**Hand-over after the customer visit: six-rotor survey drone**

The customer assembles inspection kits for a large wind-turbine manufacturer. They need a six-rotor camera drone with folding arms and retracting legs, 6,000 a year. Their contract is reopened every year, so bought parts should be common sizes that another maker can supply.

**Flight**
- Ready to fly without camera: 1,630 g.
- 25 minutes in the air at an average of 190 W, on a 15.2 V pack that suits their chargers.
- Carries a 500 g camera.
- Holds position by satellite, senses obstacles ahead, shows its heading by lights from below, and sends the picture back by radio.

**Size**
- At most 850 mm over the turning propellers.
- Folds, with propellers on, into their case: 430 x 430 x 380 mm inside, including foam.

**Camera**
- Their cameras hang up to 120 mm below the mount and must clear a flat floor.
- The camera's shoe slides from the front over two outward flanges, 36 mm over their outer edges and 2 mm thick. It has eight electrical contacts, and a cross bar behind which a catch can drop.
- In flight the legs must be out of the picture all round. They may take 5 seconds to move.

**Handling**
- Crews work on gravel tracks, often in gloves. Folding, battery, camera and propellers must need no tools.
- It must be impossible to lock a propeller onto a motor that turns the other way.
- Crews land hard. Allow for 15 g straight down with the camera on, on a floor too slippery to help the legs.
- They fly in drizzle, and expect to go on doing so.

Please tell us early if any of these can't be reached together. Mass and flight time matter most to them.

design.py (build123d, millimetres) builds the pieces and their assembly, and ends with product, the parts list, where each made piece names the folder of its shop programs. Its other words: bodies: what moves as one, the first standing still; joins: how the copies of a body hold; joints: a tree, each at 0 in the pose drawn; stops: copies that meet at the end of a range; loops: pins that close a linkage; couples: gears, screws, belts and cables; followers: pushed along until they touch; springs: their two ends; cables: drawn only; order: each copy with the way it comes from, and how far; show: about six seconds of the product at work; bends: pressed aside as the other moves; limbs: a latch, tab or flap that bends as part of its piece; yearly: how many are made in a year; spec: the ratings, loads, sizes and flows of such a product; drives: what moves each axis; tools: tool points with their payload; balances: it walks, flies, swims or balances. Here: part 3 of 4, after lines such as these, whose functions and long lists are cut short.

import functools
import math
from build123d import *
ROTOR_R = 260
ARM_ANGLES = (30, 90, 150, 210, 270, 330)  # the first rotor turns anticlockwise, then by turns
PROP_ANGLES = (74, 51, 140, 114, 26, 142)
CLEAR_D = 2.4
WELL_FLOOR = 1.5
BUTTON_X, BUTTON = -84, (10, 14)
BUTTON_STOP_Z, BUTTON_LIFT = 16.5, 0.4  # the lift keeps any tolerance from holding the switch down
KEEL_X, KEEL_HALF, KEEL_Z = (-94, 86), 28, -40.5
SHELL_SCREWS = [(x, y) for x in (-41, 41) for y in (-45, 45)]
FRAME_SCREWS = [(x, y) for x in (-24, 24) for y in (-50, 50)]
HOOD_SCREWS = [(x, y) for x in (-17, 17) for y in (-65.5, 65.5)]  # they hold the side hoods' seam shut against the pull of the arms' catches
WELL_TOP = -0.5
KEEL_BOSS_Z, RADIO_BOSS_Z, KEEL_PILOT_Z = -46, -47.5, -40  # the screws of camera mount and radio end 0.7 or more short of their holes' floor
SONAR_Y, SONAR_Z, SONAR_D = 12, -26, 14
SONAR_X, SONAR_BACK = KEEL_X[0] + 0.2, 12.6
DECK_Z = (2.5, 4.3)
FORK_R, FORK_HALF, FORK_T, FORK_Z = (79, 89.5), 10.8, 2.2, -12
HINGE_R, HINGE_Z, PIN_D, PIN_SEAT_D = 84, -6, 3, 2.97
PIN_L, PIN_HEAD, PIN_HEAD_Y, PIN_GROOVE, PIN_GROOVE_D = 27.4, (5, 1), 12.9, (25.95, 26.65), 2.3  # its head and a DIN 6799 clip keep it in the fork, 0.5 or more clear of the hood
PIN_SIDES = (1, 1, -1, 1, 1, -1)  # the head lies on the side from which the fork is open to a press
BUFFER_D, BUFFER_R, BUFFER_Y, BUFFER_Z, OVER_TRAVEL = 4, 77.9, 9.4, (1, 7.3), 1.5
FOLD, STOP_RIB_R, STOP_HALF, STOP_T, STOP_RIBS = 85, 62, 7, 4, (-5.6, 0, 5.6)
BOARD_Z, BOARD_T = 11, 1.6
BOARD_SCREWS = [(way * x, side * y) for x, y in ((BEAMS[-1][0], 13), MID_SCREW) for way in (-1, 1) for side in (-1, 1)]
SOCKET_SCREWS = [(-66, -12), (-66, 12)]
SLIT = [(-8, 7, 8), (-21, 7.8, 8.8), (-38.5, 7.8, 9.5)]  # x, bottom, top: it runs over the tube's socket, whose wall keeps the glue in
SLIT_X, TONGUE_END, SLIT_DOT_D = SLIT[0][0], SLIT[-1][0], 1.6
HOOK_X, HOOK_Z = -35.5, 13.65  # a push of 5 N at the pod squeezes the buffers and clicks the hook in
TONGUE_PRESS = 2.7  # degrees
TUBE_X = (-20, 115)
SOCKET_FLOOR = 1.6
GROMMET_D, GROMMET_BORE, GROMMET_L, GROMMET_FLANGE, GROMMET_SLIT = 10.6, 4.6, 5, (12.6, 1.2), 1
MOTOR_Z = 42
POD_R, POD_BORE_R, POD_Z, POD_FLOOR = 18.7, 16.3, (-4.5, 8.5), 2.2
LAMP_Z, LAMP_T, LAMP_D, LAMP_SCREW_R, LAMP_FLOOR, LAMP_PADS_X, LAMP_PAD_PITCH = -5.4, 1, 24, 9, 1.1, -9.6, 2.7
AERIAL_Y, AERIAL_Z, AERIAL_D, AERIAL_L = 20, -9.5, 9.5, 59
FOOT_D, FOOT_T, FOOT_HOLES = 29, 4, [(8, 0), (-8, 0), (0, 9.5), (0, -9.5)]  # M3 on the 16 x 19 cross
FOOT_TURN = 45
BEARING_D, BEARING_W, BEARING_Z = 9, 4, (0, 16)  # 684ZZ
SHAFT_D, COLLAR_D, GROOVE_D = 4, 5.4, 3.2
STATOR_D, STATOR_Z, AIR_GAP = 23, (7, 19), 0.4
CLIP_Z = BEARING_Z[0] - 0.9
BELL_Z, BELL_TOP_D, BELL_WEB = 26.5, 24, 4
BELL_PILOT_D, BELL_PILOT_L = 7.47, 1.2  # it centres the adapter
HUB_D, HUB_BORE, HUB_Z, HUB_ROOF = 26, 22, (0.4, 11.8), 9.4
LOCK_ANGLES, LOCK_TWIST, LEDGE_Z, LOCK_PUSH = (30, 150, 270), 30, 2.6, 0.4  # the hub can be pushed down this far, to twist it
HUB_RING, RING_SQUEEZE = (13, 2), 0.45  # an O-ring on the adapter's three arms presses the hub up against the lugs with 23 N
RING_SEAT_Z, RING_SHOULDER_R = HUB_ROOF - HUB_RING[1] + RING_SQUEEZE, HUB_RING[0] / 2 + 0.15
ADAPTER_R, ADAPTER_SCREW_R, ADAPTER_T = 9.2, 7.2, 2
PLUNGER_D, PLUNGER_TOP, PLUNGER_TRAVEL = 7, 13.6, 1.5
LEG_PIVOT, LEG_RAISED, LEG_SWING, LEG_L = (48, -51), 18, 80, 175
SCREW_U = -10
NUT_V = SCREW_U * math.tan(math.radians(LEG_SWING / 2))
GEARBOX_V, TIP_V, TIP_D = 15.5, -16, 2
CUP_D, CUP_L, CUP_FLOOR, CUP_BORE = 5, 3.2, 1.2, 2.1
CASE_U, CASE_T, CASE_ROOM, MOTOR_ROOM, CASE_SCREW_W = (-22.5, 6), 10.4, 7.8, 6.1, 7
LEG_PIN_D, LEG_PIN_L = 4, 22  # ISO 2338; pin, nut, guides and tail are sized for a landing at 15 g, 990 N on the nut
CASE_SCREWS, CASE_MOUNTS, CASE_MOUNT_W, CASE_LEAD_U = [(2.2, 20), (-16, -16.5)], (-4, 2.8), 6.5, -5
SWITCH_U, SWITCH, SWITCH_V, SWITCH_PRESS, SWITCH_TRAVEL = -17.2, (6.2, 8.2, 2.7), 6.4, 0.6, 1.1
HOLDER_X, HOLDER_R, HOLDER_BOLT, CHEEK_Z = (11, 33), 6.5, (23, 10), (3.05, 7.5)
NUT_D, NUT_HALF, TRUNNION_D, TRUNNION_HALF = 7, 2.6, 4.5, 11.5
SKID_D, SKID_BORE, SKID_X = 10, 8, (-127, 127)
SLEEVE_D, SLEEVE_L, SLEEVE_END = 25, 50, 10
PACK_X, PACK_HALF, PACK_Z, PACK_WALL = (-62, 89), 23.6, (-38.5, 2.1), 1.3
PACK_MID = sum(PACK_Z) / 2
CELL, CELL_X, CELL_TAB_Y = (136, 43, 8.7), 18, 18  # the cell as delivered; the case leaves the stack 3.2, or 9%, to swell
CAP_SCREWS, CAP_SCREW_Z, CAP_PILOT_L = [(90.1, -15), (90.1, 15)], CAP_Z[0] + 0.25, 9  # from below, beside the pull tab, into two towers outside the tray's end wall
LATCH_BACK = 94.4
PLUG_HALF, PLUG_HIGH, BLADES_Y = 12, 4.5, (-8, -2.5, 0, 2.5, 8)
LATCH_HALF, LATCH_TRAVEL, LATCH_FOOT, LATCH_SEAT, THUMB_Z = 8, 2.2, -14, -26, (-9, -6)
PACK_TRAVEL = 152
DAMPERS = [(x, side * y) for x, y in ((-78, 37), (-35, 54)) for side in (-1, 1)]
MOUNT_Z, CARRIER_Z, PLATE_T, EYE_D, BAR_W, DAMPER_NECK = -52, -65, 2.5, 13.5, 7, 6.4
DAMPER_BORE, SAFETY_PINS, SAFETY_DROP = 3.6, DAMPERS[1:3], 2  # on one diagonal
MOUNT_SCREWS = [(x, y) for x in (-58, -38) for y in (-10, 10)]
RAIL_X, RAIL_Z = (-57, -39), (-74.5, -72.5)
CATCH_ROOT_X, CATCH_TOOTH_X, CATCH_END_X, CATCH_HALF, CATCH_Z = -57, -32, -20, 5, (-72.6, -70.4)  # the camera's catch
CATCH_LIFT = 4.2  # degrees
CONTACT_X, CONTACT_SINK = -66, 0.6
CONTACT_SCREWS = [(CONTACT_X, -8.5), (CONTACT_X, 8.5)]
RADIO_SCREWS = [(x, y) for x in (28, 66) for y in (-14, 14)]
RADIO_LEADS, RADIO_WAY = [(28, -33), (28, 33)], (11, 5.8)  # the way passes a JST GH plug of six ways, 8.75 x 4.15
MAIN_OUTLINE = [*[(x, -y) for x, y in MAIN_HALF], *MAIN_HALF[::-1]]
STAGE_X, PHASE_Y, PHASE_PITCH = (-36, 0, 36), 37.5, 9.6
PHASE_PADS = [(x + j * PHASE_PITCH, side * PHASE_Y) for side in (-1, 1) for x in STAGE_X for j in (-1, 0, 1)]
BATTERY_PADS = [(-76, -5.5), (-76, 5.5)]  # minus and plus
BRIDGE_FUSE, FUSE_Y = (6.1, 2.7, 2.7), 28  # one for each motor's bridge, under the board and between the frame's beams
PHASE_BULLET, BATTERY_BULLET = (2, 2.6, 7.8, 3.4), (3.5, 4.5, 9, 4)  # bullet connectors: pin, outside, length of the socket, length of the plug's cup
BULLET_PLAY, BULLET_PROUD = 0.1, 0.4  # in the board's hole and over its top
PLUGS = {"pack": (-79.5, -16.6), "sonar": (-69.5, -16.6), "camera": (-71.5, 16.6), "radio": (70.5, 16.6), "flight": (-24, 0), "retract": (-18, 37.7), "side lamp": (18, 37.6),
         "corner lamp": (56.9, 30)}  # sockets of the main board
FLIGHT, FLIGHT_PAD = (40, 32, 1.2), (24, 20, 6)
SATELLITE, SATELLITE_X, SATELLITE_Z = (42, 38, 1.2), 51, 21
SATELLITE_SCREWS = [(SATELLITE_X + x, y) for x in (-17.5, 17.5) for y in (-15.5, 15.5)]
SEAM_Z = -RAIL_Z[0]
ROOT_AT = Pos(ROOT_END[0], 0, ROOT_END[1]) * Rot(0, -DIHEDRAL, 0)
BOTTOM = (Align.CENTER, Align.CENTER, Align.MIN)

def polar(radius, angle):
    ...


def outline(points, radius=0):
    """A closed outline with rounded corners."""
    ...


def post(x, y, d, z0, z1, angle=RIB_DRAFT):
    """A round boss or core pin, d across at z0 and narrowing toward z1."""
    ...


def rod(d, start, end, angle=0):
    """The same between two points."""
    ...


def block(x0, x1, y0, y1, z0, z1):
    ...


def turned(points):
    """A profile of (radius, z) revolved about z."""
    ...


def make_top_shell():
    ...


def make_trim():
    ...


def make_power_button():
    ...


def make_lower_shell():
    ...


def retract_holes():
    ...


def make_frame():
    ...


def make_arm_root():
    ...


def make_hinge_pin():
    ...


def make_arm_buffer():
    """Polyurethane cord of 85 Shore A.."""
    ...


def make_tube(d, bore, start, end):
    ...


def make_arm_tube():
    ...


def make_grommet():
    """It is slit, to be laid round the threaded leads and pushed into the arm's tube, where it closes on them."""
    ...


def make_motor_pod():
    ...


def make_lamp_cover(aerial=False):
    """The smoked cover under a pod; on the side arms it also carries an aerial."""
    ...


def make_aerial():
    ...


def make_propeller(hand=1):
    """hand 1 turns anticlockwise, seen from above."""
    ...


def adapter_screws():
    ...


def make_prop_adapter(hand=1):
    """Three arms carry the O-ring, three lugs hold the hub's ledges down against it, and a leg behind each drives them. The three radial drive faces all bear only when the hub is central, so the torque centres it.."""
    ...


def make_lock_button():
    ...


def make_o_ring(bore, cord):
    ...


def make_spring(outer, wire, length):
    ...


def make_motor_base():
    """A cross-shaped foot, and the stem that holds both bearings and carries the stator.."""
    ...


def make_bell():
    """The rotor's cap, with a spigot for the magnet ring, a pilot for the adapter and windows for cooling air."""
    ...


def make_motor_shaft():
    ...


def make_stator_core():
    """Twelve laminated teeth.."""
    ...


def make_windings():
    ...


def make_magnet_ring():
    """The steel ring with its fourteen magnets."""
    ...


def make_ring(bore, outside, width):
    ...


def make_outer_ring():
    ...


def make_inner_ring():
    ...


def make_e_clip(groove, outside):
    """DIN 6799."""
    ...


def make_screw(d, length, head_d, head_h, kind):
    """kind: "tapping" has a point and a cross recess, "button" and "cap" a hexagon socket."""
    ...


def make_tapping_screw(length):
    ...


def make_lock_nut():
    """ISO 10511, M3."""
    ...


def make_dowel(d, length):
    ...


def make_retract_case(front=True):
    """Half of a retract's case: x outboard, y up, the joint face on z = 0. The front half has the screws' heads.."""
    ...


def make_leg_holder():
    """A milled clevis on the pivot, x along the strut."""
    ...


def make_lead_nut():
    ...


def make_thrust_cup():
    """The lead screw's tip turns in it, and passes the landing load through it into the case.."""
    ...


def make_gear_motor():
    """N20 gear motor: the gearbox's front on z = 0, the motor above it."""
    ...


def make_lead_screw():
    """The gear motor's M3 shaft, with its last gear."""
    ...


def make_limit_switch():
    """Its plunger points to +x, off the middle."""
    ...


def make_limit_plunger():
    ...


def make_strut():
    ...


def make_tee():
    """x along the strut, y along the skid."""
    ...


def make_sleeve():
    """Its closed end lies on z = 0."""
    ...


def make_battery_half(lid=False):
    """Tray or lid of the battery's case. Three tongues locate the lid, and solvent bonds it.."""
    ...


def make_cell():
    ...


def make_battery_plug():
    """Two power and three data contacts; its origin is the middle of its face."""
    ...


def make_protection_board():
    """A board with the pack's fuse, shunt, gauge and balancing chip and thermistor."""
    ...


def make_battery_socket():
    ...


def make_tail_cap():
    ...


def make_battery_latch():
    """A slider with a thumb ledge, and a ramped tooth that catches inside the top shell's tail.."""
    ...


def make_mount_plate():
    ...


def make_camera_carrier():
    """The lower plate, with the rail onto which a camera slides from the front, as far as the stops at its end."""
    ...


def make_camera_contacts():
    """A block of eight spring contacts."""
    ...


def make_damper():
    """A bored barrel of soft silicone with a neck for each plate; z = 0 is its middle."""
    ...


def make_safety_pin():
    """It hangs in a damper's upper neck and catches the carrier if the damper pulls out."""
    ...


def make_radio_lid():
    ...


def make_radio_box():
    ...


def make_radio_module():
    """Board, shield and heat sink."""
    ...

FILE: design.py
# ---------------------------------------------------------------- boards and sensors
def make_main_board():
    with BuildPart() as board:
        with BuildSketch():
            add(outline(MAIN_OUTLINE))
            with Locations(*BOARD_SCREWS):
                Circle(CLEAR_D / 2, mode=Mode.SUBTRACT)
            for pads, (_, outside, *_) in ((PHASE_PADS, PHASE_BULLET), (BATTERY_PADS, BATTERY_BULLET)):
                with Locations(*pads):
                    Circle((outside + BULLET_PLAY) / 2, mode=Mode.SUBTRACT)
        extrude(amount=BOARD_T)
    return board.part


def make_bullet_socket(pin, outside, length, cup):
    """Its mouth lies on z = 0 and looks up."""
    with BuildPart() as socket:
        add(post(0, 0, outside, 0, -length, 0))
        add([post(0, 0, pin, 0, cup / 2 - length, 0), post(0, 0, pin + 0.3, 0, -0.3, 45)], mode=Mode.SUBTRACT)
    return socket.part


def make_bullet_plug(pin, outside, length, cup):
    """Its solder cup stands on z = 0, and its sprung pin points down."""
    r, tip = pin / 2 + 0.02, cup / 2 + 0.5 - length
    with BuildPart() as plug:
        add(turned([(0, tip), (r - 0.4, tip), (r, tip + 0.6), (r, 0), (outside / 2, 0), (outside / 2, cup), (0, cup)]))
    return plug.part


def make_flight_controller():
    with BuildPart() as board:
        Box(*FLIGHT, align=BOTTOM)
    return board.part


def make_bridge_fuse():
    with BuildPart() as fuse:
        Box(*BRIDGE_FUSE, align=BOTTOM)
    return fuse.part


def make_foam_pad():
    with BuildPart() as pad:
        with BuildSketch():
            RectangleRounded(*FLIGHT_PAD[:2], 2)
        extrude(amount=FLIGHT_PAD[2])
    return pad.part


def make_satellite_board():
    with BuildPart() as board:
        Box(*SATELLITE, align=BOTTOM)
        with Locations(*[(x - SATELLITE_X, y) for x, y in SATELLITE_SCREWS]):
            Hole(CLEAR_D / 2)
    return board.part


def make_patch_aerial():
    with BuildPart() as patch:
        with BuildSketch():
            RectangleRounded(25, 25, 2)
        extrude(amount=4)
    return patch.part


def make_lamp_board():
    with BuildPart() as board:
        Cylinder(LAMP_D / 2, LAMP_T, align=BOTTOM)
        with Locations((0, -LAMP_SCREW_R), (0, LAMP_SCREW_R)):
            Hole(CLEAR_D / 2)
    return board.part


def make_sonar():
    """Two transducers on their board; x = 0 is their front."""
    with BuildPart() as sonar:
        add([block(11, SONAR_BACK, -22, 22, -8.5, 8.5), block(SONAR_BACK, 15, -10, 10, -5, 5), *[rod(SONAR_D, (0, y, 0), (11, y, 0)) for y in (-SONAR_Y, SONAR_Y)]])
        add([rod(SONAR_D - 2.4, (0, y, 0), (1, y, 0), 30) for y in (-SONAR_Y, SONAR_Y)], mode=Mode.SUBTRACT)
    return sonar.part


def make_sonar_ring():
    with BuildPart() as ring:
        add(turned([(SONAR_D / 2 - 0.1, 0), (SONAR_D / 2 + 1.1, 0), (SONAR_D / 2 + 1.1, 2.3), (SONAR_D / 2 + 2.2, 2.3), (SONAR_D / 2 + 2.2, 4), (SONAR_D / 2 - 0.1, 4)]))
    return ring.part


def make_power_switch():
    """Tactile switch 6 x 6 x 5."""
    with BuildPart() as switch:
        Box(6, 6, 3.5, align=BOTTOM)
        add([block(-4.5, 4.5, y - 0.35, y + 0.35, 0, 0.3) for y in (-2.25, 2.25)])
        add(post(0, 0, 3.7, 2.45, 4, 0), mode=Mode.SUBTRACT)
    return switch.part


def make_switch_plunger():
    with BuildPart() as plunger:
        add(post(0, 0, 3.5, 2.7, 5, 0))
    return plunger.part


# ---------------------------------------------------------------- places
BODY = Pos(0, 0, SEAM_Z)
ARMS = [BODY * Rot(0, 0, angle) for angle in ARM_ANGLES]

ROOTS = [arm * ROOT_AT for arm in ARMS]
PINS = [arm * Plane((HINGE_R, side * PIN_HEAD_Y, HINGE_Z), x_dir=(0, 0, 1), z_dir=(0, side, 0)).location for arm, side in zip(ARMS, PIN_SIDES)]
MOTORS = [arm * Pos(ROTOR_R, 0, MOTOR_Z) for arm in ARMS]
FEET = [motor * Rot(0, 0, FOOT_TURN) for motor in MOTORS]
ROTORS = [motor * Rot(0, 0, prop - arm) for motor, prop, arm in zip(MOTORS, PROP_ANGLES, ARM_ANGLES)]
HUBS = [rotor * Pos(0, 0, BELL_Z) for rotor in ROTORS]
SIDE_ARMS = (1, 4)
RETRACTS = [BODY * Rot(0, 0, turn) * Plane((0, *LEG_PIVOT), x_dir=(0, 1, 0), z_dir=(1, 0, 0)).location for turn in (180, 0)]
LEGS = [retract * Rot(0, 0, LEG_RAISED) for retract in RETRACTS]
GEARBOXES = [retract * Pos(SCREW_U, GEARBOX_V) * Rot(-90, 0, 0) for retract in RETRACTS]
SKIDS = [Pos((leg * Pos(LEG_L, 0, 0)).position) for leg in LEGS]
PLUNGER_TIPS = [(SCREW_U - NUT_D / 2, NUT_V), (SCREW_U - NUT_D / 2 + SWITCH_PRESS, -NUT_V)]  # the raised leg's nut holds the lower one in
BOARD_TOP = BOARD_Z + BOARD_T
FLIGHT_Z = BOARD_TOP + FLIGHT_PAD[2]
LOCK_SPRING = (4.4, 0.5, PLUNGER_TOP - 1.6 - BELL_PILOT_L)  # outside, wire, fitted length
LATCH_SPRING = (5, 0.5, LATCH_FOOT - LATCH_SEAT)
LATCH_SPRING_X = (PACK_X[1] + LATCH_BACK) / 2 + 0.1
PROTECTION_AT = (PACK_X[0] + 1.8, 0, PACK_MID + PLUG_HIGH + 1.5)
FLIP = Rot(180, 0, 0)
BULLET_TOP = BOARD_TOP + BULLET_PROUD
PHASE_BULLETS = [BODY * Pos(x, y, BULLET_TOP) for x, y in PHASE_PADS]
POWER_BULLETS = [BODY * Pos(*BATTERY_PADS[0], BULLET_TOP - BATTERY_BULLET[3]), BODY * Pos(*BATTERY_PADS[1], BULLET_TOP - BATTERY_BULLET[2]) * FLIP]  # the board has a plug on minus and a socket on plus

if __name__ == "__main__":
    root, arm_tube, pod, hinge_pin = make_arm_root(), make_arm_tube(), make_motor_pod(), make_hinge_pin()
    hinge_clip, buffer, hub_ring = make_e_clip(PIN_GROOVE_D, 6), make_arm_buffer(), make_o_ring(*HUB_RING)
    grommet, lamp_board, lamp_cover, aerial_cover, aerial = make_grommet(), make_lamp_board(), make_lamp_cover(), make_lamp_cover(True), make_aerial()
    base, core, windings, bell, shaft, magnets = make_motor_base(), make_stator_core(), make_windings(), make_bell(), make_motor_shaft(), make_magnet_ring()
    outer_ring, inner_ring, shim, clip = make_outer_ring(), make_inner_ring(), make_ring(SHAFT_D + 0.05, 5.5, 0.3), make_e_clip(GROOVE_D, 7)
    props, adapters, lock_button, lock_spring = [make_propeller(1), make_propeller(-1)], [make_prop_adapter(1), make_prop_adapter(-1)], make_lock_button(), make_spring(*LOCK_SPRING)
    front_case, rear_case, holder, nut, gear_motor, lead_screw = make_retract_case(), make_retract_case(False), make_leg_holder(), make_lead_nut(), make_gear_motor(), make_lead_screw()
    limit_switch, limit_plunger, leg_pin, strut, tee = make_limit_switch(), make_limit_plunger(), make_dowel(LEG_PIN_D, LEG_PIN_L), make_strut(), make_tee()
    skid, sleeve, cell, damper, sonar_ring = make_tube(SKID_D, SKID_BORE, *SKID_X), make_sleeve(), make_cell(), make_damper(), make_sonar_ring()
    short, middle, long = make_tapping_screw(6.5), make_tapping_screw(9.5), make_tapping_screw(13)
    motor_screw, adapter_screw, strut_bolt = make_screw(3, 6, 5.7, 1.65, "button"), make_screw(2, 6, 3.8, 2, "cap"), make_screw(3, 25, 5.7, 1.65, "button")
    retract_screw, lock_nut, cup, safety_pin, safety_washer = make_screw(2.9, 9.5, 5.5, 2.41, "tapping"), make_lock_nut(), make_thrust_cup(), make_safety_pin(), make_ring(2.4, 8, 1.2)
    phase_socket, phase_plug, power_socket, power_plug = make_bullet_socket(*PHASE_BULLET), make_bullet_plug(*PHASE_BULLET), make_bullet_socket(*BATTERY_BULLET), make_bullet_plug(*BATTERY_BULLET)
    bridge_fuse = make_bridge_fuse()
    assembly = Compound(children=[
        BODY * make_frame(),  # Frame-1
        BODY * make_top_shell(),  # Top shell-1
        BODY * make_trim(),  # Trim-1
        BODY * make_power_button(),  # Power button-1
        BODY * make_lower_shell(),  # Lower shell-1
        *[BODY * Pos(x, y, WELL_TOP - WELL_FLOOR) * FLIP * long for x, y in SHELL_SCREWS],  # Shell screw
        *[BODY * Pos(x, y, WELL_TOP - WELL_FLOOR) * FLIP * short for x, y in FRAME_SCREWS],  # Frame screw
        *[BODY * Pos(x, y, -WELL_FLOOR) * FLIP * short for x, y in HOOD_SCREWS],  # Hood screw
        BODY * Pos(0, 0, BOARD_Z) * make_main_board(),  # Main board-1
        *[BODY * Pos(x, side * FUSE_Y, BOARD_Z) * FLIP * bridge_fuse for side in (-1, 1) for x in STAGE_X],  # Bridge fuse
        *[BODY * Pos(x, y, BOARD_TOP) * short for x, y in BOARD_SCREWS],  # Board screw
        *[at * phase_socket for at in PHASE_BULLETS],  # Phase socket
        *[at * phase_plug for at in PHASE_BULLETS],  # Phase plug
        *[at * power_socket for at in POWER_BULLETS],  # Power socket
        *[at * power_plug for at in POWER_BULLETS],  # Power plug
        BODY * Pos(BUTTON_X, 0, BOARD_TOP) * Rot(0, 0, 90) * make_power_switch(),  # Power switch-1
        BODY * Pos(BUTTON_X, 0, BOARD_TOP) * make_switch_plunger(),  # Power switch plunger-1
        BODY * Pos(0, 0, BOARD_TOP) * make_foam_pad(),  # Foam pad-1
        BODY * Pos(0, 0, FLIGHT_Z) * make_flight_controller(),  # Flight controller-1
        BODY * Pos(SATELLITE_X, 0, SATELLITE_Z) * FLIP * make_satellite_board(),  # Satellite board-1
        BODY * Pos(SATELLITE_X, 0, SATELLITE_Z) * make_patch_aerial(),  # Patch aerial-1
        *[BODY * Pos(x, y, SATELLITE_Z - SATELLITE[2]) * FLIP * short for x, y in SATELLITE_SCREWS],  # Satellite screw
        BODY * Pos(SONAR_X, 0, SONAR_Z) * make_sonar(),  # Sonar-1
        *[BODY * Pos(SONAR_X + 0.2, y, SONAR_Z) * Rot(0, 90, 0) * sonar_ring for y in (-SONAR_Y, SONAR_Y)],  # Sonar ring
        BODY * Pos(PACK_X[0], 0, PACK_MID) * make_battery_socket(),  # Battery socket-1
        *[BODY * Pos(x, y, DECK_Z[1]) * middle for x, y in SOCKET_SCREWS],  # Socket screw
        BODY * make_battery_half(),  # Battery tray-1
        BODY * make_battery_half(True),  # Battery lid-1
        *[BODY * Pos(CELL_X, 0, PACK_Z[0] + PACK_WALL + k * CELL[2]) * cell for k in range(4)],  # Cell
        BODY * Pos(PACK_X[0], 0, PACK_MID) * make_battery_plug(),  # Battery plug-1
        BODY * Pos(*PROTECTION_AT) * make_protection_board(),  # Protection board-1
        BODY * make_tail_cap(),  # Tail cap-1
        *[BODY * Pos(x, y, CAP_SCREW_Z) * FLIP * middle for x, y in CAP_SCREWS],  # Cap screw
        BODY * make_battery_latch(),  # Battery latch-1
        BODY * Pos(LATCH_SPRING_X, 0, LATCH_SEAT) * make_spring(*LATCH_SPRING),  # Latch spring-1
        BODY * make_mount_plate(),  # Mount plate-1
        *[BODY * Pos(x, y, KEEL_BOSS_Z - WELL_FLOOR) * FLIP * short for x, y in MOUNT_SCREWS],  # Mount screw
        *[BODY * Pos(x, y, (MOUNT_Z - PLATE_T + CARRIER_Z) / 2) * damper for x, y in DAMPERS],  # Damper
        BODY * make_camera_carrier(),  # Camera carrier-1
        BODY * Pos(CONTACT_X, 0, CARRIER_Z - PLATE_T) * make_camera_contacts(),  # Camera contacts-1
        *[BODY * Pos(x, y, CARRIER_Z - CONTACT_SINK) * short for x, y in CONTACT_SCREWS],  # Contact screw
        *[BODY * Pos(x, y, MOUNT_Z + 1.5) * safety_pin for x, y in SAFETY_PINS],  # Safety pin
        *[BODY * Pos(x, y, CARRIER_Z - PLATE_T - 1.5 - SAFETY_DROP) * FLIP * safety_washer for x, y in SAFETY_PINS],  # Safety washer
        BODY * make_radio_lid(),  # Radio lid-1
        BODY * Pos(0, 0, RADIO_BOSS_Z) * make_radio_module(),  # Radio module-1
        BODY * make_radio_box(),  # Radio box-1
        *[BODY * Pos(x, y, RADIO_BOSS_Z - 1.2 - WELL_FLOOR) * FLIP * middle for x, y in RADIO_SCREWS],  # Radio screw
        *[at * root for at in ROOTS],  # Arm root
        *[at * hinge_pin for at in PINS],  # Hinge pin
        *[at * Pos(0, 0, 0.05 - PIN_GROOVE[1]) * hinge_clip for at in PINS],  # Hinge clip
        *[at * Pos(BUFFER_R, y, BUFFER_Z[0]) * buffer for at in ARMS for y in (-BUFFER_Y, BUFFER_Y)],  # Arm buffer
        *[at * arm_tube for at in ROOTS],  # Arm tube
        *[at * Pos(TUBE_X[0] - SOCKET_FLOOR, 0, 0) * Rot(0, 90, 0) * grommet for at in ROOTS],  # Lead grommet
        *[at * pod for at in MOTORS],  # Motor pod
        *[at * Pos(0, 0, LAMP_Z + LAMP_T) * FLIP * lamp_board for at in MOTORS],  # Lamp board
        *[at * lamp_cover for k, at in enumerate(MOTORS) if k not in SIDE_ARMS],  # Lamp cover
        *[MOTORS[k] * aerial_cover for k in SIDE_ARMS],  # Aerial cover
        *[MOTORS[k] * Pos(0, AERIAL_Y, AERIAL_Z) * aerial for k in SIDE_ARMS],  # Aerial
        *[at * Pos(0, y, LAMP_Z - LAMP_FLOOR) * FLIP * short for at in MOTORS for y in (-LAMP_SCREW_R, LAMP_SCREW_R)],  # Lamp screw
        *[at * base for at in FEET],  # Motor base
        *[at * Pos(x, y, -POD_FLOOR) * FLIP * motor_screw for at in FEET for x, y in FOOT_HOLES],  # Motor screw
        *[at * core for at in MOTORS],  # Stator core
        *[at * windings for at in MOTORS],  # Stator windings
        *[at * Pos(0, 0, z) * outer_ring for at in MOTORS for z in BEARING_Z],  # Bearing outer ring
        *[at * Pos(0, 0, z) * inner_ring for at in MOTORS for z in BEARING_Z],  # Bearing inner ring
        *[at * shaft for at in ROTORS],  # Motor shaft
        *[at * Pos(0, 0, CLIP_Z + 0.6) * shim for at in ROTORS],  # Shaft shim
        *[at * Pos(0, 0, CLIP_Z) * clip for at in ROTORS],  # Shaft clip
        *[at * bell for at in ROTORS],  # Motor bell
        *[at * magnets for at in ROTORS],  # Magnet ring
        *[at * adapters[0] for at in HUBS[0::2]],  # Adapter CCW
        *[at * adapters[1] for at in HUBS[1::2]],  # Adapter CW
        *[at * Pos(x, y, ADAPTER_T) * adapter_screw for at in HUBS for x, y in adapter_screws()],  # Adapter screw
        *[at * Pos(0, 0, (RING_SEAT_Z + HUB_ROOF) / 2) * hub_ring for at in HUBS],  # Hub ring
        *[at * Pos(0, 0, BELL_PILOT_L) * lock_spring for at in HUBS],  # Lock spring
        *[at * lock_button for at in HUBS[0::2]],  # Lock button CCW
        *[at * lock_button for at in HUBS[1::2]],  # Lock button CW
        *[at * props[0] for at in HUBS[0::2]],  # Propeller CCW
        *[at * props[1] for at in HUBS[1::2]],  # Propeller CW
        *[at * front_case for at in RETRACTS],  # Retract cover
        *[at * rear_case for at in RETRACTS],  # Retract case
        *[at * Pos(u, v, CASE_SCREW_W) * long for at in RETRACTS for u, v in CASE_SCREWS],  # Case screw
        *[BODY * Pos(x, y, DECK_Z[1]) * retract_screw for x, y in retract_holes()],  # Retract screw
        *[at * gear_motor for at in GEARBOXES],  # Retract motor
        *[at * lead_screw for at in GEARBOXES],  # Lead screw
        *[at * Pos(SCREW_U, NUT_V) * nut for at in RETRACTS],  # Lead nut
        *[at * Pos(0, 0, TIP_V - GEARBOX_V - CUP_FLOOR) * cup for at in GEARBOXES],  # Thrust cup
        *[at * turn * Pos(SWITCH_U, SWITCH_V) * limit_switch for at in RETRACTS for turn in (FLIP, Rot())],  # Limit switch
        *[at * Pos(u, v) * limit_plunger for at in RETRACTS for u, v in PLUNGER_TIPS],  # Limit plunger
        *[at * Pos(0, 0, -LEG_PIN_L / 2) * leg_pin for at in RETRACTS],  # Leg pin
        *[at * holder for at in LEGS],  # Leg holder
        *[at * strut for at in LEGS],  # Strut
        *[at * Pos(HOLDER_BOLT[0], 0, HOLDER_BOLT[1]) * strut_bolt for at in LEGS],  # Strut bolt
        *[at * Pos(HOLDER_BOLT[0], 0, -HOLDER_BOLT[1]) * FLIP * lock_nut for at in LEGS],  # Strut nut
        *[at * Pos(LEG_L, 0, 0) * Rot(90, 0, 0) * tee for at in LEGS],  # Tee
        *[at * skid for at in SKIDS],  # Skid
        *[at * Pos(x + way * SLEEVE_END, 0, 0) * Rot(0, -90 * way, 0) * sleeve for at in SKIDS for x, way in zip(SKID_X, (-1, 1))],  # Skid sleeve
    ])


# ---------------------------------------------------------------- product
def spot(at, x=0, y=0, z=0):
    return [round(v, 3) for v in (at * Pos(x, y, z)).position]


def way(at, x=0, y=0, z=0):
    return [round(v, 5) for v in ((at * Pos(x, y, z)).position - at.position).normalized()]


def copies(name, first, count=1):
    return [f"{name}-{first + k}" for k in range(count)]


def handed(name, k):
    return f"{name} {('CCW', 'CW')[k % 2]}-{k // 2 + 1}"


def cover_of(k):
    return f"Aerial cover-{SIDE_ARMS.index(k) + 1}" if k in SIDE_ARMS else f"Lamp cover-{k + 1 - sum(j < k for j in SIDE_ARMS)}"


def stowed(k):
    """The turn that lays a propeller along its arm."""
    return (ARM_ANGLES[k] - PROP_ANGLES[k]) * (-1) ** k % 180


def put(names, direction=None, travel=0, **more):
    return {"put": [names] if isinstance(names, str) else names, **({"from": direction, "travel": travel} if direction else {}), **more}


def made(name, material, finish, **more):
    return {name: {"folder": name.lower().replace(" ", "_"), "material": material, "finish": finish, **more}}


def bought(name, what, material, finish, grams, **more):
    return {name: {"bought": what, "material": material, "finish": finish, "grams": grams, **more}}


def thread(male, d, pitch, start, end):
    return {"male": male, "d": d, "pitch": pitch, "from": list(start), "to": list(end)}


UP, DOWN, AFT, AHEAD = [0, 0, 1], [0, 0, -1], [1, 0, 0], [-1, 0, 0]
ORANGE, BLACK, CARBON = "#e8481f plastic", "#1b1b1d plastic", "#222326 plastic"
SIDES = ("left", "right")
MOTOR_KIT = "frameless brushless outrunner motor 2312, 720 KV, 12 slots, 14 magnets, 15.2 V 12 A"
GEAR_MOTOR = "micro metal gear motor N20, 12 V, 500 rpm, with M3 lead screw shaft"
LIMIT_SWITCH = "detector limit switch 8.2 x 6.2 x 2.7, trips at 0.3 of its 1.1 travel, 0.1 A 30 V"
POWER_SWITCH = "tactile switch 6 x 6 x 5, surface mount, 1.6 N"

pieces = {
    **made("Top shell", "PC-ABS", ORANGE), **made("Lower shell", "PC-ABS", ORANGE), **made("Frame", "PA6-GF30", BLACK),
    **made("Trim", "PC-ABS", BLACK), **made("Power button", "PC", BLACK),
    **made("Main board", "FR4", "green"), **made("Flight controller", "FR4", "green"), **made("Satellite board", "FR4", "green"), **made("Lamp board", "FR4", "white"),
    **made("Foam pad", "foam", "dark grey"), **made("Sonar ring", "silicone", "black rubber"), **made("Lead grommet", "silicone", "black rubber"),
    **made("Battery tray", "PC-ABS V0", BLACK), **made("Battery lid", "PC-ABS V0", BLACK), **made("Tail cap", "PC-ABS V0", ORANGE), **made("Battery latch", "acetal (POM)", ORANGE),
    **made("Latch spring", "stainless steel 304", "stainless steel"), **made("Lock spring", "stainless steel 304", "stainless steel"),
    **made("Mount plate", "PA6-GF30", BLACK), **made("Camera carrier", "PA6-GF30", BLACK), **made("Damper", "silicone", "black rubber"),
    **made("Radio lid", "PC-ABS", BLACK), **made("Radio box", "PC-ABS", BLACK),
    **made("Hinge pin", "stainless steel 304", "stainless steel"), **made("Arm buffer", "TPU", "black rubber"),
    **made("Arm root", "PA6-GF30", ORANGE), **made("Motor pod", "PA6-GF30", ORANGE), **made("Lamp cover", "PC", "#25282e plastic"), **made("Aerial cover", "PC", "#25282e plastic"),
    **made("Motor base", "aluminium 6061-T6", "black anodised", threads=[thread(False, 3, 0.5, (x, y, 0), (x, y, FOOT_T)) for x, y in FOOT_HOLES]),
    **made("Motor bell", "aluminium 6061-T6", "black anodised", threads=[thread(False, 2, 0.4, (x, y, BELL_Z), (x, y, BELL_Z - BELL_WEB)) for x, y in adapter_screws()]),
    **made("Motor shaft", "stainless steel 420", "stainless steel"),
    **made("Adapter CCW", "PA6-GF30", BLACK), **made("Adapter CW", "PA6-GF30", BLACK),
    **made("Lock button CCW", "acetal (POM)", "white plastic", folder="lock_button"), **made("Lock button CW", "acetal (POM)", BLACK, folder="lock_button"),
    **made("Propeller CCW", "PA6-GF30", "#2f3034 plastic"), **made("Propeller CW", "PA6-GF30", "#2f3034 plastic"),
    **made("Retract case", "PA6-GF30", BLACK), **made("Retract cover", "PA6-GF30", BLACK), **made("Leg holder", "aluminium 6061-T6", "black anodised"), **made("Tee", "PA6-GF30", BLACK),
    **made("Lead nut", "brass C360", "brass", threads=[thread(False, 3, 0.5, (0, -NUT_D / 2, 0), (0, NUT_D / 2, 0))]), **made("Thrust cup", "brass C360", "brass"),
    **made("Skid sleeve", "foam", "black foam"),
    **bought("Arm tube", "roll-wrapped carbon fibre tube 12 x 10 x 135, notched at both ends", "carbon fibre", CARBON, 7.2),
    **bought("Strut", "roll-wrapped carbon fibre tube 12 x 10 x 154, drilled and notched", "carbon fibre", CARBON, 8.2),
    **bought("Skid", "roll-wrapped carbon fibre tube 10 x 8 x 254", "carbon fibre", CARBON, 11),
    **bought("Stator core", MOTOR_KIT, "silicon steel", "dark green paint", 16), **bought("Stator windings", MOTOR_KIT, "copper", "copper", 9),
    **bought("Magnet ring", MOTOR_KIT, "steel and neodymium", "black paint", 22, inside="nickel"),
    "Bearing outer ring": {"bought": "BEARING 684"}, "Bearing inner ring": {"bought": "BEARING 684"},
    "Shaft clip": {"bought": "DIN6799 3.2"},
    **bought("Shaft shim", "shim ring 4 x 5.5 x 0.3", "stainless steel", "stainless steel", 0.03),  # picked from 0.2, 0.3 and 0.4 to leave under 0.1 of end float
    **bought("Retract motor", GEAR_MOTOR, "steel", "zinc steel", 8.5), **bought("Lead screw", GEAR_MOTOR, "steel", "steel", 2.4, threads=[thread(True, 3, 0.5, (0, 0, -1), (0, 0, TIP_V - GEARBOX_V + 4))]),
    **bought("Limit switch", LIMIT_SWITCH, "pbt", "black plastic", 0.3), **bought("Limit plunger", LIMIT_SWITCH, "pbt", "red plastic", 0.01),
    **bought("Power switch", POWER_SWITCH, "pa6", "black plastic", 0.25), **bought("Power switch plunger", POWER_SWITCH, "pom", "grey plastic", 0.03),
    **bought("Cell", "lithium polymer pouch cell 8743136, 3.8 V, 5250 mAh, 15 C", "lithium polymer", "silver", 120),
    **bought("Battery plug", "blade battery plug 60 A, five contacts", "pa6", "black plastic", 5),
    # The pack reports its cells, current and heat over the data contacts. Its switch opens for a flat cell only while less than 1 A flows, so never in flight.
    **bought("Protection board", "4S lithium cell protection board with 60 A fuse, switch, shunt, SMBus gauge, balancing and thermistor", "FR4", "green", 4),
    **bought("Battery socket", "blade battery socket 60 A, five contacts", "pa6", "black plastic", 11),
    **bought("Phase socket", "bullet socket 2 mm, 20 A", "brass", "gold", 0.14), **bought("Phase plug", "bullet plug 2 mm, 20 A", "brass", "gold", 0.2),
    **bought("Power socket", "bullet socket 3.5 mm, 60 A", "brass", "gold", 0.6), **bought("Power plug", "bullet plug 3.5 mm, 60 A", "brass", "gold", 0.7),
    **bought("Bridge fuse", "surface mount fuse 6.1 x 2.7 x 2.7, 12 A 65 V", "ceramic", "beige", 0.13),
    **bought("Camera contacts", "spring contact block, eight ways, 3 A", "pa6", "black plastic", 2),
    **bought("Radio module", "2.4 GHz control and video radio module, 12 V 3 W, with heat sink", "aluminium", "aluminium", 28),
    **bought("Aerial", "2.4 GHz stick aerial with coaxial lead", "tpe", BLACK, 4),
    **bought("Patch aerial", "ceramic GNSS patch aerial 25 x 25 x 4", "ceramic", "beige", 9),
    **bought("Sonar", "ultrasonic range sensor module, two 14 mm transducers, 5 V 0.1 W", "aluminium", "black anodised", 9),
    **bought("Safety pin", "anti-drop pin for gimbal dampers, 2.4 x 23", "pa66", BLACK, 0.2), **bought("Safety washer", "push-on washer for anti-drop pins, 2.4 x 8", "pa66", BLACK, 0.06),
    "Hinge clip": {"bought": f"DIN6799 {PIN_GROOVE_D}"}, "Leg pin": {"bought": f"ISO2338 {LEG_PIN_D}x{LEG_PIN_L}"}, "Hub ring": {"bought": f"ORING {HUB_RING[0]}x{HUB_RING[1]}"},
    "Motor screw": {"bought": "ISO7380 M3x6"}, "Adapter screw": {"bought": "ISO4762 M2x6"},  # both are bought with a patch of thread locker
    "Strut bolt": {"bought": "ISO7380 M3x25"}, "Strut nut": {"bought": "ISO10511 M3"}, "Retract screw": {"bought": "TAPPING 2.9x9.5"},
    **{f"{name} screw": {"bought": f"TAPPING 2.2x{length}"} for length, names in ((6.5, ("Frame", "Hood", "Board", "Satellite", "Mount", "Contact", "Lamp")), (9.5, ("Socket", "Radio", "Cap")), (13, ("Shell", "Case"))) for name in names},
}

ON_BOARD = [*copies("Phase socket", 1, len(PHASE_PADS)), "Power plug-1", "Power socket-2"]
bodies = {"body": ["Frame-1"],
          "battery": ["Battery tray-1", "Battery lid-1", *copies("Cell", 1, 4), "Battery plug-1", "Protection board-1", "Tail cap-1", *copies("Cap screw", 1, 2), "Latch spring-1"], "latch": ["Battery latch-1"],
          "power button": ["Power button-1", "Power switch plunger-1"]}  # the button only lies on the plunger, and can lift off it as far as its guide lets it
joins = [["Trim-1", "Top shell-1", "glue"], ["Power switch-1", "Main board-1", "solder"], ["Foam pad-1", "Main board-1", "glue"], ["Flight controller-1", "Foam pad-1", "glue"],
         ["Patch aerial-1", "Satellite board-1", "solder"], ["Battery lid-1", "Battery tray-1", "glue"], ["Tail cap-1", "Battery tray-1", "glue"], ["Tail cap-1", "Battery lid-1", "glue"],
         ["Protection board-1", "Battery plug-1", "solder"], ["Cell-1", "Battery tray-1", "glue"], *[[f"Cell-{k + 1}", f"Cell-{k}", "glue"] for k in (1, 2, 3)],
         *[[ring, other, "press"] for ring in copies("Sonar ring", 1, 2) for other in ("Lower shell-1", "Sonar-1")],
         *[[damper, plate, "snap"] for damper in copies("Damper", 1, 4) for plate in ("Mount plate-1", "Camera carrier-1")],
         *[join for n in (1, 2) for join in ([f"Safety pin-{n}", f"Damper-{n + 1}", "press"], [f"Safety washer-{n}", f"Safety pin-{n}", "snap"])],
         *[[part, "Main board-1", "solder"] for part in [*ON_BOARD, *copies("Bridge fuse", 1, 6)]],
         *[[f"{kind} plug-{k + 1}", f"{kind} socket-{k + 1}", "press"] for kind, pads in (("Phase", PHASE_PADS), ("Power", BATTERY_PADS)) for k in range(len(pads))]]
joints = [{"name": "power button", "type": "slide", "on": "body", "moves": "power button", "at": spot(BODY, BUTTON_X, 0, BUTTON_STOP_Z), "axis": DOWN, "range": [0, 0.25]},
          {"name": "battery", "type": "slide", "on": "body", "moves": "battery", "at": spot(BODY, 0, 0, PACK_MID), "axis": AFT, "range": [0, PACK_TRAVEL], "comes_out": True, "after": {"latch": LATCH_TRAVEL}},
          {"name": "latch", "type": "slide", "on": "battery", "moves": "latch", "at": spot(BODY, LATCH_SPRING_X, 0, THUMB_Z[1]), "axis": DOWN, "range": [0, LATCH_TRAVEL]}]
stops = [{"joint": "battery", "at": 0, "between": ["Battery plug-1", "Battery socket-1"]}, *[{"joint": "latch", "at": at, "between": ["Battery latch-1", "Tail cap-1"]} for at in (0, LATCH_TRAVEL)]]
springs = [{"copy": "Latch spring-1", "from": ["battery", spot(BODY, LATCH_SPRING_X, 0, LATCH_SEAT)], "to": ["latch", spot(BODY, LATCH_SPRING_X, 0, LATCH_FOOT)]}]
limbs = [{"name": "camera catch", "of": "Camera carrier-1", "box": [[CATCH_ROOT_X, -CATCH_HALF - 3, RAIL_Z[0] - 1], [CATCH_END_X + 1, CATCH_HALF + 3, CATCH_Z[1] + 0.5]],
          "at": spot(BODY, CATCH_ROOT_X, 0, sum(CATCH_Z) / 2), "axis": [0, -1, 0], "range": [0, CATCH_LIFT]}]
loops, couples, followers, bends, drives, aside = [], [], [], [], [], []

for k in range(6):
    n, arm, motor, hub = k + 1, ARMS[k], MOTORS[k], HUBS[k]
    outer, inner, aerials = copies("Bearing outer ring", 2 * k + 1, 2), copies("Bearing inner ring", 2 * k + 1, 2), [f"Aerial-{SIDE_ARMS.index(k) + 1}"] if k in SIDE_ARMS else []
    buffers = copies("Arm buffer", 2 * k + 1, 2)
    bends += [[b, f"Arm root-{n}"] for b in buffers]
    bodies[f"arm {n}"] = [*[f"{name}-{n}" for name in ("Arm root", "Arm tube", "Lead grommet", "Motor pod", "Lamp board", "Motor base", "Stator core", "Stator windings")], cover_of(k), *aerials,
                          *outer, *copies("Lamp screw", 2 * k + 1, 2), *copies("Motor screw", 4 * k + 1, 4)]
    bodies[f"rotor {n}"] = [*[f"{name}-{n}" for name in ("Motor shaft", "Shaft shim", "Shaft clip", "Motor bell", "Magnet ring", "Lock spring", "Hub ring")], handed("Adapter", k), handed("Propeller", k),
                            *inner, *copies("Adapter screw", 3 * k + 1, 3)]
    bodies[f"lock {n}"] = [handed("Lock button", k)]
    joins += [[f"Arm tube-{n}", f"Arm root-{n}", "glue"], [f"Arm tube-{n}", f"Motor pod-{n}", "glue"], [f"Lead grommet-{n}", f"Arm tube-{n}", "press"],
              [f"Hinge pin-{n}", "Frame-1", "press"], [f"Hinge clip-{n}", f"Hinge pin-{n}", "snap"], *[[b, "Frame-1", "press"] for b in buffers], [f"Stator core-{n}", f"Motor base-{n}", "glue"],
              [f"Magnet ring-{n}", f"Motor bell-{n}", "glue"], [f"Motor shaft-{n}", f"Motor bell-{n}", "press"], [f"Shaft clip-{n}", f"Motor shaft-{n}", "snap"], [f"Hub ring-{n}", handed("Adapter", k), "press"],
              *[[ring, f"Motor base-{n}", "press"] for ring in outer], *[[a, cover_of(k), "glue"] for a in aerials]]
    limbs += [{"name": f"catch {n}", "of": f"Arm root-{n}", "box": [[TONGUE_END - 0.5, -11, SLIT[0][2] - 0.1], [SLIT_X, 11, HOOK_Z + 1]], "at": spot(ROOTS[k], SLIT_X, 0, SLIT[0][2] + 0.8), "axis": way(ROOTS[k], y=-1), "range": [0, TONGUE_PRESS]}]
    joints += [{"name": f"fold {n}", "type": "hinge", "on": "body", "moves": f"arm {n}", "at": spot(arm, HINGE_R, 0, HINGE_Z), "axis": way(arm, y=1), "range": [-OVER_TRAVEL, FOLD], "lifted": True,
                "after": {f"catch {n}": TONGUE_PRESS, f"rotor {n}": stowed(k), "left leg": LEG_SWING, "right leg": LEG_SWING}, "holds_by": [f"catch {n}", "Top shell-1"]},
               {"name": f"rotor {n}", "type": "hinge", "on": f"arm {n}", "moves": f"rotor {n}", "at": spot(motor, z=STATOR_Z[0]), "axis": [0, 0, (-1) ** k]},
               {"name": f"lock {n}", "type": "slide", "on": f"rotor {n}", "moves": f"lock {n}", "at": spot(hub, z=HUB_ROOF), "axis": DOWN, "range": [0, PLUNGER_TRAVEL]}]
    stops += [*[{"joint": f"fold {n}", "at": at, "between": [f"Arm root-{n}", "Frame-1"]} for at in (-OVER_TRAVEL, FOLD)],
              {"joint": f"lock {n}", "at": 0, "between": [handed("Lock button", k), handed("Adapter", k)]}, {"joint": f"lock {n}", "at": PLUNGER_TRAVEL, "between": [handed("Lock button", k), f"Motor bell-{n}"]}]
    springs += [{"copy": f"Lock spring-{n}", "from": [f"rotor {n}", spot(hub, z=BELL_PILOT_L)], "to": [f"lock {n}", spot(hub, z=BELL_PILOT_L + LOCK_SPRING[2])]}]
    drives += [{"joint": f"rotor {n}", "by": [f"Stator core-{n}", f"Magnet ring-{n}"], "rated": 0.08, "peak": 0.13, "speed": 48000, "brake": False}]  # 13.3 mN m an ampere: 6 A and 10 A; 8000 rpm
    along = way(ROOTS[k], x=1)
    aside += [{"group": f"bell {n}", "steps": [put(f"Motor bell-{n}"), put(f"Motor shaft-{n}", DOWN, 11), put(f"Magnet ring-{n}", DOWN, 30)]},
              {"group": f"motor {n}", "steps": [put(f"Motor base-{n}"), put([outer[0], inner[0]], DOWN, 6), put([outer[1], inner[1]], UP, 6), put([f"Stator core-{n}", f"Stator windings-{n}"], UP, 18),
                                                put(f"@bell {n}", UP, 26), put(f"Shaft shim-{n}", DOWN, 4), put(f"Shaft clip-{n}", way(hub, x=-1), 8), put(f"Lock spring-{n}", UP, 5),
                                                put(handed("Lock button", k), UP, 14), put(handed("Adapter", k), UP, 16), put(copies("Adapter screw", 3 * k + 1, 3), UP, 18), put(f"Hub ring-{n}", UP, 8)]},
              # the leads of motor, lamp and aerial are drawn through the open tube with their plugs, and the grommet goes round them last
              {"group": f"arm {n}", "steps": [put(f"Arm root-{n}"), put(f"Arm tube-{n}", along, 24), put(f"Motor pod-{n}", along, 22), put(f"@motor {n}", UP, 15), put(copies("Motor screw", 4 * k + 1, 4), DOWN, 14),
                                              put(f"Lamp board-{n}", DOWN, 6), put(cover_of(k), DOWN, 6), put(copies("Lamp screw", 2 * k + 1, 2), DOWN, 20), *[put(a, DOWN, 8) for a in aerials],
                                              put(f"Lead grommet-{n}", way(ROOTS[k], x=-1), 38)]}]

for k, side in enumerate(SIDES):
    n, retract, leg = k + 1, RETRACTS[k], LEGS[k]
    switches, plungers, sleeves = copies("Limit switch", 2 * k + 1, 2), copies("Limit plunger", 2 * k + 1, 2), copies("Skid sleeve", 2 * k + 1, 2)
    bodies[f"{side} leg"] = [*[f"{name}-{n}" for name in ("Leg holder", "Strut", "Strut bolt", "Strut nut", "Tee", "Skid")], *sleeves]
    bodies[f"{side} screw"], bodies[f"{side} nut"] = [f"Lead screw-{n}"], [f"Lead nut-{n}"]
    joins += [[f"Tee-{n}", f"Strut-{n}", "glue"], [f"Skid-{n}", f"Tee-{n}", "glue"], *[[s, f"Skid-{n}", "press"] for s in sleeves]]
    joints += [{"name": f"{side} leg", "type": "hinge", "on": "body", "moves": f"{side} leg", "at": spot(retract), "axis": way(retract, z=-1), "range": [0, LEG_SWING], "lifted": True},
               {"name": f"{side} nut", "type": "slide", "on": "body", "moves": f"{side} nut", "at": spot(retract, SCREW_U, NUT_V), "axis": UP, "range": [0, -2 * NUT_V]},
               {"name": f"{side} screw", "type": "hinge", "on": "body", "moves": f"{side} screw", "at": spot(GEARBOXES[k]), "axis": UP}]
    loops += [{"between": [f"{side} leg", f"{side} nut"], "type": "slot", "at": spot(retract, SCREW_U, NUT_V), "axis": way(retract, z=1), "along": way(retract, SCREW_U, NUT_V)}]
    couples += [{"follows": f"{side} screw", "drive": f"{side} nut", "ratio": -720, "between": [f"Lead screw-{n}", f"Lead nut-{n}"]}]
    drives += [{"joint": f"{side} leg", "by": [f"Retract motor-{n}", f"Lead screw-{n}"], "rated": 0.2, "peak": 0.5, "speed": 20, "brake": False}]  # 6 mN m on M3 gives 20 N at 10 mm; the screw locks itself
    # The bridge chops the pack down to 12 V. A switch trips before the end of the stroke; the motor then creeps on at low current until the nut meets the end of its guide.
    for end, plunger, (u, v), travel in zip(("raised", "lowered"), plungers, PLUNGER_TIPS, ([-SWITCH_PRESS, SWITCH_TRAVEL - SWITCH_PRESS], [0, SWITCH_TRAVEL])):
        bodies[f"{side} {end} switch"] = [plunger]
        joints += [{"name": f"{side} {end} switch", "type": "slide", "on": "body", "moves": f"{side} {end} switch", "at": spot(retract, u, v), "axis": way(retract, x=-1), "range": travel}]
        followers += [{"joint": f"{side} {end} switch", "between": [plunger, f"Lead nut-{n}"], "toward": -1}]
    front = way(retract, z=1)
    aside += [{"group": f"{side} screw", "steps": [put([f"Retract motor-{n}", f"Lead screw-{n}"]), put(f"Lead nut-{n}", DOWN, 14), put(f"Thrust cup-{n}", DOWN, 4),
                                                   put(f"Leg holder-{n}", way(retract, -SCREW_U, -NUT_V), 16)]},
              {"group": f"{side} retract", "steps": [put(f"Retract case-{n}"), *[put([s, p], front, 6) for s, p in zip(switches, plungers)], put(f"@{side} screw", front, 22), put(f"Leg pin-{n}", front, 24),
                                                     put(f"Retract cover-{n}", front, 14), put(copies("Case screw", 2 * k + 1, 2), front, 18)]},
              {"group": f"{side} skid", "steps": [put(f"Tee-{n}"), put(f"Skid-{n}", AFT, 150), put(sleeves[0], AHEAD, 45), put(sleeves[1], AFT, 45), put(f"Strut-{n}", way(leg, x=-1), 30)]}]

order = [
    *aside,
    {"group": "latch", "steps": [put("Tail cap-1"), put("Battery latch-1", AHEAD, 14), put("Latch spring-1", AHEAD, 12)]},
    {"group": "battery", "steps": [put("Battery tray-1"), *[put(cell, UP, 40) for cell in copies("Cell", 1, 4)], put("Battery plug-1", UP, 12), put("Protection board-1", UP, 14),
                                   put("Battery lid-1", UP, 22), put("@latch", AFT, 10), put(copies("Cap screw", 1, 2), DOWN, 14)]},
    {"group": "lower shell", "steps": [put("Lower shell-1"), put(copies("Sonar ring", 1, 2), path=[[8, 0, 0], [0, 0, 45]]), put("Sonar-1", path=[[7, 0, 0], [0, 0, 45]])]},
    {"group": "main board", "steps": [put("Main board-1"), put(copies("Bridge fuse", 1, 6), DOWN, 5), put(ON_BOARD, UP, 13), put(["Power switch-1", "Power switch plunger-1"], UP, 5), put("Foam pad-1", UP, 5), put("Flight controller-1", UP, 5)]},
    {"group": "satellite board", "steps": [put("Satellite board-1"), put("Patch aerial-1", UP, 5)]},
    {"group": "top shell", "steps": [put("Top shell-1"), put("Trim-1", UP, 20), put("Power button-1", DOWN, 26), put("@satellite board", DOWN, 28), put(copies("Satellite screw", 1, 4), DOWN, 28)]},
    {"group": "carrier", "steps": [put("Camera carrier-1"), put("Camera contacts-1", DOWN, 10), put(copies("Contact screw", 1, 2), UP, 10)]},
    {"group": "mount", "steps": [put("Mount plate-1"), put(copies("Damper", 1, 4), DOWN, 8), put(copies("Safety pin", 1, 2), UP, 26)]},
    put("Frame-1"), put("Battery socket-1", DOWN, 25), put(copies("Socket screw", 1, 2), UP, 14), put(copies("Arm buffer", 1, 12), UP, 8),
    *[step for k in range(6) for step in (put(f"@arm {k + 1}", way(ARMS[k], x=1), 16), put(f"Hinge pin-{k + 1}", way(PINS[k], z=1), 30), put(f"Hinge clip-{k + 1}", DOWN, 10))],
    put("@main board", UP, 15), put(copies("Board screw", 1, len(BOARD_SCREWS)), UP, 12),
    put(copies("Phase plug", 1, len(PHASE_PADS)), UP, 8), put(["Power socket-1", "Power plug-2"], DOWN, 9),
    put("@lower shell", DOWN, 30), put(copies("Frame screw", 1, 4), DOWN, 40),
    *[put(f"@{side} retract", DOWN, 50) for side in SIDES], put(copies("Retract screw", 1, 8), UP, 14),
    # the radio's and the camera's leads are fed up through their slots and plugged in while the top is open
    put("Radio lid-1", DOWN, 10), put("Radio module-1", DOWN, 10), put("Radio box-1", DOWN, 24), put(copies("Radio screw", 1, 4), DOWN, 30),
    put("@mount", DOWN, 10), put(copies("Mount screw", 1, 4), DOWN, 14), put("@carrier", DOWN, 12), put(copies("Safety washer", 1, 2), DOWN, 6),
    put("@battery", AFT, PACK_TRAVEL + 8),
    put("@top shell", UP, 30), put(copies("Shell screw", 1, 4), DOWN, 70), put(copies("Hood screw", 1, 4), DOWN, 24),  # the satellite board's lead is plugged in first, with the shell held on its side over the aircraft
    *[step for k, side in enumerate(SIDES) for step in (put(f"@{side} skid", way(LEGS[k], x=1), 24), put(f"Strut bolt-{k + 1}", way(LEGS[k], z=1), 28), put(f"Strut nut-{k + 1}", way(LEGS[k], z=-1), 8))],
    *[put(handed("Propeller", k), path=[[0, 0, -LOCK_PUSH / 2], [0, 0, 16]], lead=-LOCK_PUSH / 2 * 360 / LOCK_TWIST * (-1) ** k, at=spot(HUBS[k]), aside={handed("Lock button", k): [0, 0, -PLUNGER_TRAVEL]}) for k in range(6)],
]


def cable(d, finish, *runs):
    """runs: a body, a place, and points in that place's coordinates. A point may carry its direction; the others take it from their neighbours."""
    stations = [(body, Vector(spot(at, *p[:3])), Vector(way(at, *p[3])) if len(p) > 3 else None) for body, at, *points in runs for p in points]
    legs = [(b[1] - a[1]).normalized() for a, b in zip(stations, stations[1:])]
    ways = [given or (before + after).normalized() for (_, _, given), before, after in zip(stations, [legs[0], *legs], [*legs, legs[-1]])]
    return {"d": d, "finish": finish, "through": [[body, [round(v, 2) for v in point], [round(v, 3) for v in heading]] for (body, point, _), heading in zip(stations, ways)]}


def up_the_arm(k, loop, y, z, bow, gripped, *end):
    """A lead's slack loop under the hood, its way close over the hinge pin, its bow in the root, its place in the grommet, its run through the tube, and its end in the pod."""
    return [("body", ARMS[k], loop, (FORK_R[0] - 4.2 + 0.6 * z, y, 4.8 + 0.5 * z, (0.3, 0, -0.95)), (HINGE_R - 2.5, y, HINGE_Z + 4.9 + z, AFT)),
            (f"arm {k + 1}", ROOTS[k], (TUBE_X[0] - 14, *bow, AFT), (TUBE_X[0] - 3.5, *gripped, AFT), (TUBE_X[0] + GROMMET_L + 1, *gripped, AFT), (TUBE_X[1] - 2, y, z, AFT)), (f"arm {k + 1}", MOTORS[k], *end)]


# Rails. Pack: 15.2 V, 13 A in hover, 50 A peak, on 14 AWG leads throughout: through its 60 A fuse, the blade socket and two bullet connectors to the main board's planes.
#   Its gauge reports on three data leads, SMBus and an alert, to the housekeeping and flight controllers.
#   5 V, 2 A: step-down converter on the main board; the power button only starts it, with 0.1 mA at half the pack's voltage. It feeds sonar and flight controller.
#     It then holds itself on from its own output, whatever a controller does in a reset; the housekeeping controller can only switch it off, by a held signal.
#   3.3 V, 0.3 A: a regulator each on the main board, the flight controller and the satellite board.
#   Lamps' 5 V, 2 A, and radio's 12 V, 2 A: a step-down converter each, which runs only while the 5 V rail is up, and shuts down alone on a short.
# Rotor motors: one transistor bridge and sensorless controller each on the main board, behind its own 12 A fuse, 8.3 A peak from the pack and 10 A in a phase, three 20 AWG leads with bullet plugs.
# Retract motors: one H-bridge each on the main board, 0.7 A at stall, two leads; each limit switch has two leads to an input.
# Lamps: 5 V, 0.18 A each at full white, and a data line each from their controller through a 5 V buffer. Flight controller: 14-way ribbon with 5 V, six throttle lines, I2C and two serial lines;
#   from it, 6 ways to the satellite board, in a loop of 150 that lets the top shell be lifted. Sonar: 5 V and I2C.
# Camera contacts: pack voltage, 2 A behind a 3 A fuse and a transistor switch, a serial line and the video pair. Radio: 12 V, 0.25 A, a serial line, the video pair and two coaxial leads.
# Stop: at the transmitter's button the controllers switch the bridges off. The power button takes the supply from all controllers, lamps, radio and camera, and leaves only
#   the gate drivers on the pack, with 4 mA and their inputs held off; pulling the pack isolates all.
PLUG_Z = BOARD_TOP + 1
SIDE_LOOP_R, SIDE_LOOP_AHEAD, SIDE_LOOP_Z = 57, 12, 11.5  # a side arm's phase leads bow toward the nose, and give that slack when it folds
cables = [cable(3, finish, ("body", BODY, (PACK_X[0] - 8, y, PACK_MID - 3, (-0.7, 0, 0.7)), (x, y, BULLET_TOP - sum(BATTERY_BULLET[2:]), UP))) for (x, y), finish in zip(BATTERY_PADS, ("black rubber", "red rubber"))]
CELL_FRONT, CELL_MIDS = CELL_X - CELL[0] / 2, [PACK_Z[0] + PACK_WALL + (k + 0.5) * CELL[2] for k in range(4)]
cables += [cable(1.2, "nickel", ("battery", BODY, (CELL_FRONT, y, low, AHEAD), (CELL_FRONT - CELL[2] / 2, y, (low + high) / 2, UP), (CELL_FRONT, y, high, AFT)))
           for low, high, y in zip(CELL_MIDS, CELL_MIDS[1:], (CELL_TAB_Y, -CELL_TAB_Y, CELL_TAB_Y))]
PROTECTION_TOP = PROTECTION_AT[2] + 1.2
cables += [cable(3, finish, ("battery", BODY, (CELL_FRONT, -CELL_TAB_Y, z, AHEAD), end))  # minus to the plug, plus to the fuse
           for z, end, finish in ((CELL_MIDS[0], (PACK_X[0] + 4, -PLUG_HALF - 0.4, PACK_MID - PLUG_HIGH - 1.5, (0, 0.6, 0.8)), "black rubber"), (CELL_MIDS[3], (PACK_X[0] + 4.6, -11, PROTECTION_TOP + 3, (0, 1, 0)), "red rubber"))]
cables += [cable(0.6, "white rubber", ("battery", BODY, (CELL_FRONT, side * (CELL_TAB_Y - 1.2), z, AHEAD), (x, side * 15.6, PROTECTION_TOP + 1.4, (0, -side, 0)),
                                       (x, side * 12.6, PROTECTION_TOP, (0, -side, -1))))  # balance leads
           for z, side, x in zip(CELL_MIDS[1:], (1, -1, 1), (PACK_X[0] + 2.6, PACK_X[0] + 2.2, PACK_X[0] + 5))]
for k, angle in enumerate(ARM_ANGLES):
    aft, side = round(math.cos(math.radians(angle))), round(math.copysign(1, math.sin(math.radians(angle))))
    cup = BULLET_TOP + PHASE_BULLET[3] - 1
    for j, finish in zip((-1, 0, 1), ("red rubber", "yellow rubber", "black rubber")):
        x, y = STAGE_X[aft + 1] - side * j * PHASE_PITCH, side * PHASE_Y
        lane = aft * side * j  # the lead from the farthest pad runs outside the others
        arch = (x + aft * (8.4 + lane), y + side * (1.3 + 2.2 * lane), cup + 2.2 + lane / 2) if aft else (0.9 * x, y + side * 9, cup + 0.6)
        loop = (69, aft * side * 3.6 + 2 * j, 14.8) if aft else (SIDE_LOOP_R + 1.5 * side * j, side * SIDE_LOOP_AHEAD + 4 * j, SIDE_LOOP_Z)
        cables += [cable(1.6, finish, ("body", BODY, (x, y, cup, (aft, side * (0.15 + 0.3 * lane), 0.45) if aft else (0, side, 0.2)), arch),
                         *up_the_arm(k, loop, 1.7 * j, 0.6, (1.7 * j, 4.2 + 0.8 * abs(j)), polar(0.95, 120 * j - 90), (-16, 1.7 * j, 2.8), (-9, 1.7 * j, STATOR_Z[0] - 2.3, (0.8, 0, 0.6))))]
    x, y = PLUGS["corner lamp" if aft else "side lamp"]
    start = [(aft * x, side * y, PLUG_Z, (aft, side * 0.45, 0.1))] if aft else [(x, side * y, PLUG_Z, (0, side, 0)), (x - 5, side * 52, PLUG_Z - 1.6)]
    for j, finish in zip((-1, 0, 1), ("red rubber", "white rubber", "black rubber")):  # 5 V, data, ground
        y = 0.85 * j - 1
        run = up_the_arm(k, (69.3, 0.95 * j - aft * side * 2.3, 13) if aft else (63, 1.3 * y, 9.4), y, -1.9, (0.5 * j - 6.2, 2.2 - 0.7 * j), polar(1.85 - 0.45 * (j == 0), 210 + 27 * j), (-18, y, 1), (-13, 1.5 * j - 0.6, 0.1), (LAMP_PADS_X, j * LAMP_PAD_PITCH, LAMP_Z + LAMP_T, (0.3, 0, -1)))
        cables += [cable(0.8, finish, ("body", BODY * Pos(*polar(j, math.degrees(math.atan2(side, 3 * aft)) + 90)), *start), *run)]
    if k in SIDE_ARMS:
        x, y = RADIO_LEADS[side > 0]
        cables += [cable(1.1, "grey rubber", ("body", BODY, (x + 4, y - side * 9, RADIO_BOSS_Z + 0.2, (-0.6, side, 0.3)), (x - 3, y + side * 0.8, KEEL_Z + 1, UP), (x - 3.3, y + side, -29, UP),
                          (x - 6.5, y + side * 5, -13), (20.5, side * 41.5, 3), (17.5, side * 48, 8.5), (9, side * 55, 8.6)),
                         *up_the_arm(k, (63, 2, 8.2), 1.3, -1.9, (1.6, 0), polar(1.55, 330), (-18, 1.5, 0.9), (-12.4, 2.8, -2), (-10.4, 7.2, -3.6), (-6.2, 11.8, -5.1), (-1.8, AERIAL_Y - 2.4, -5.3)))]
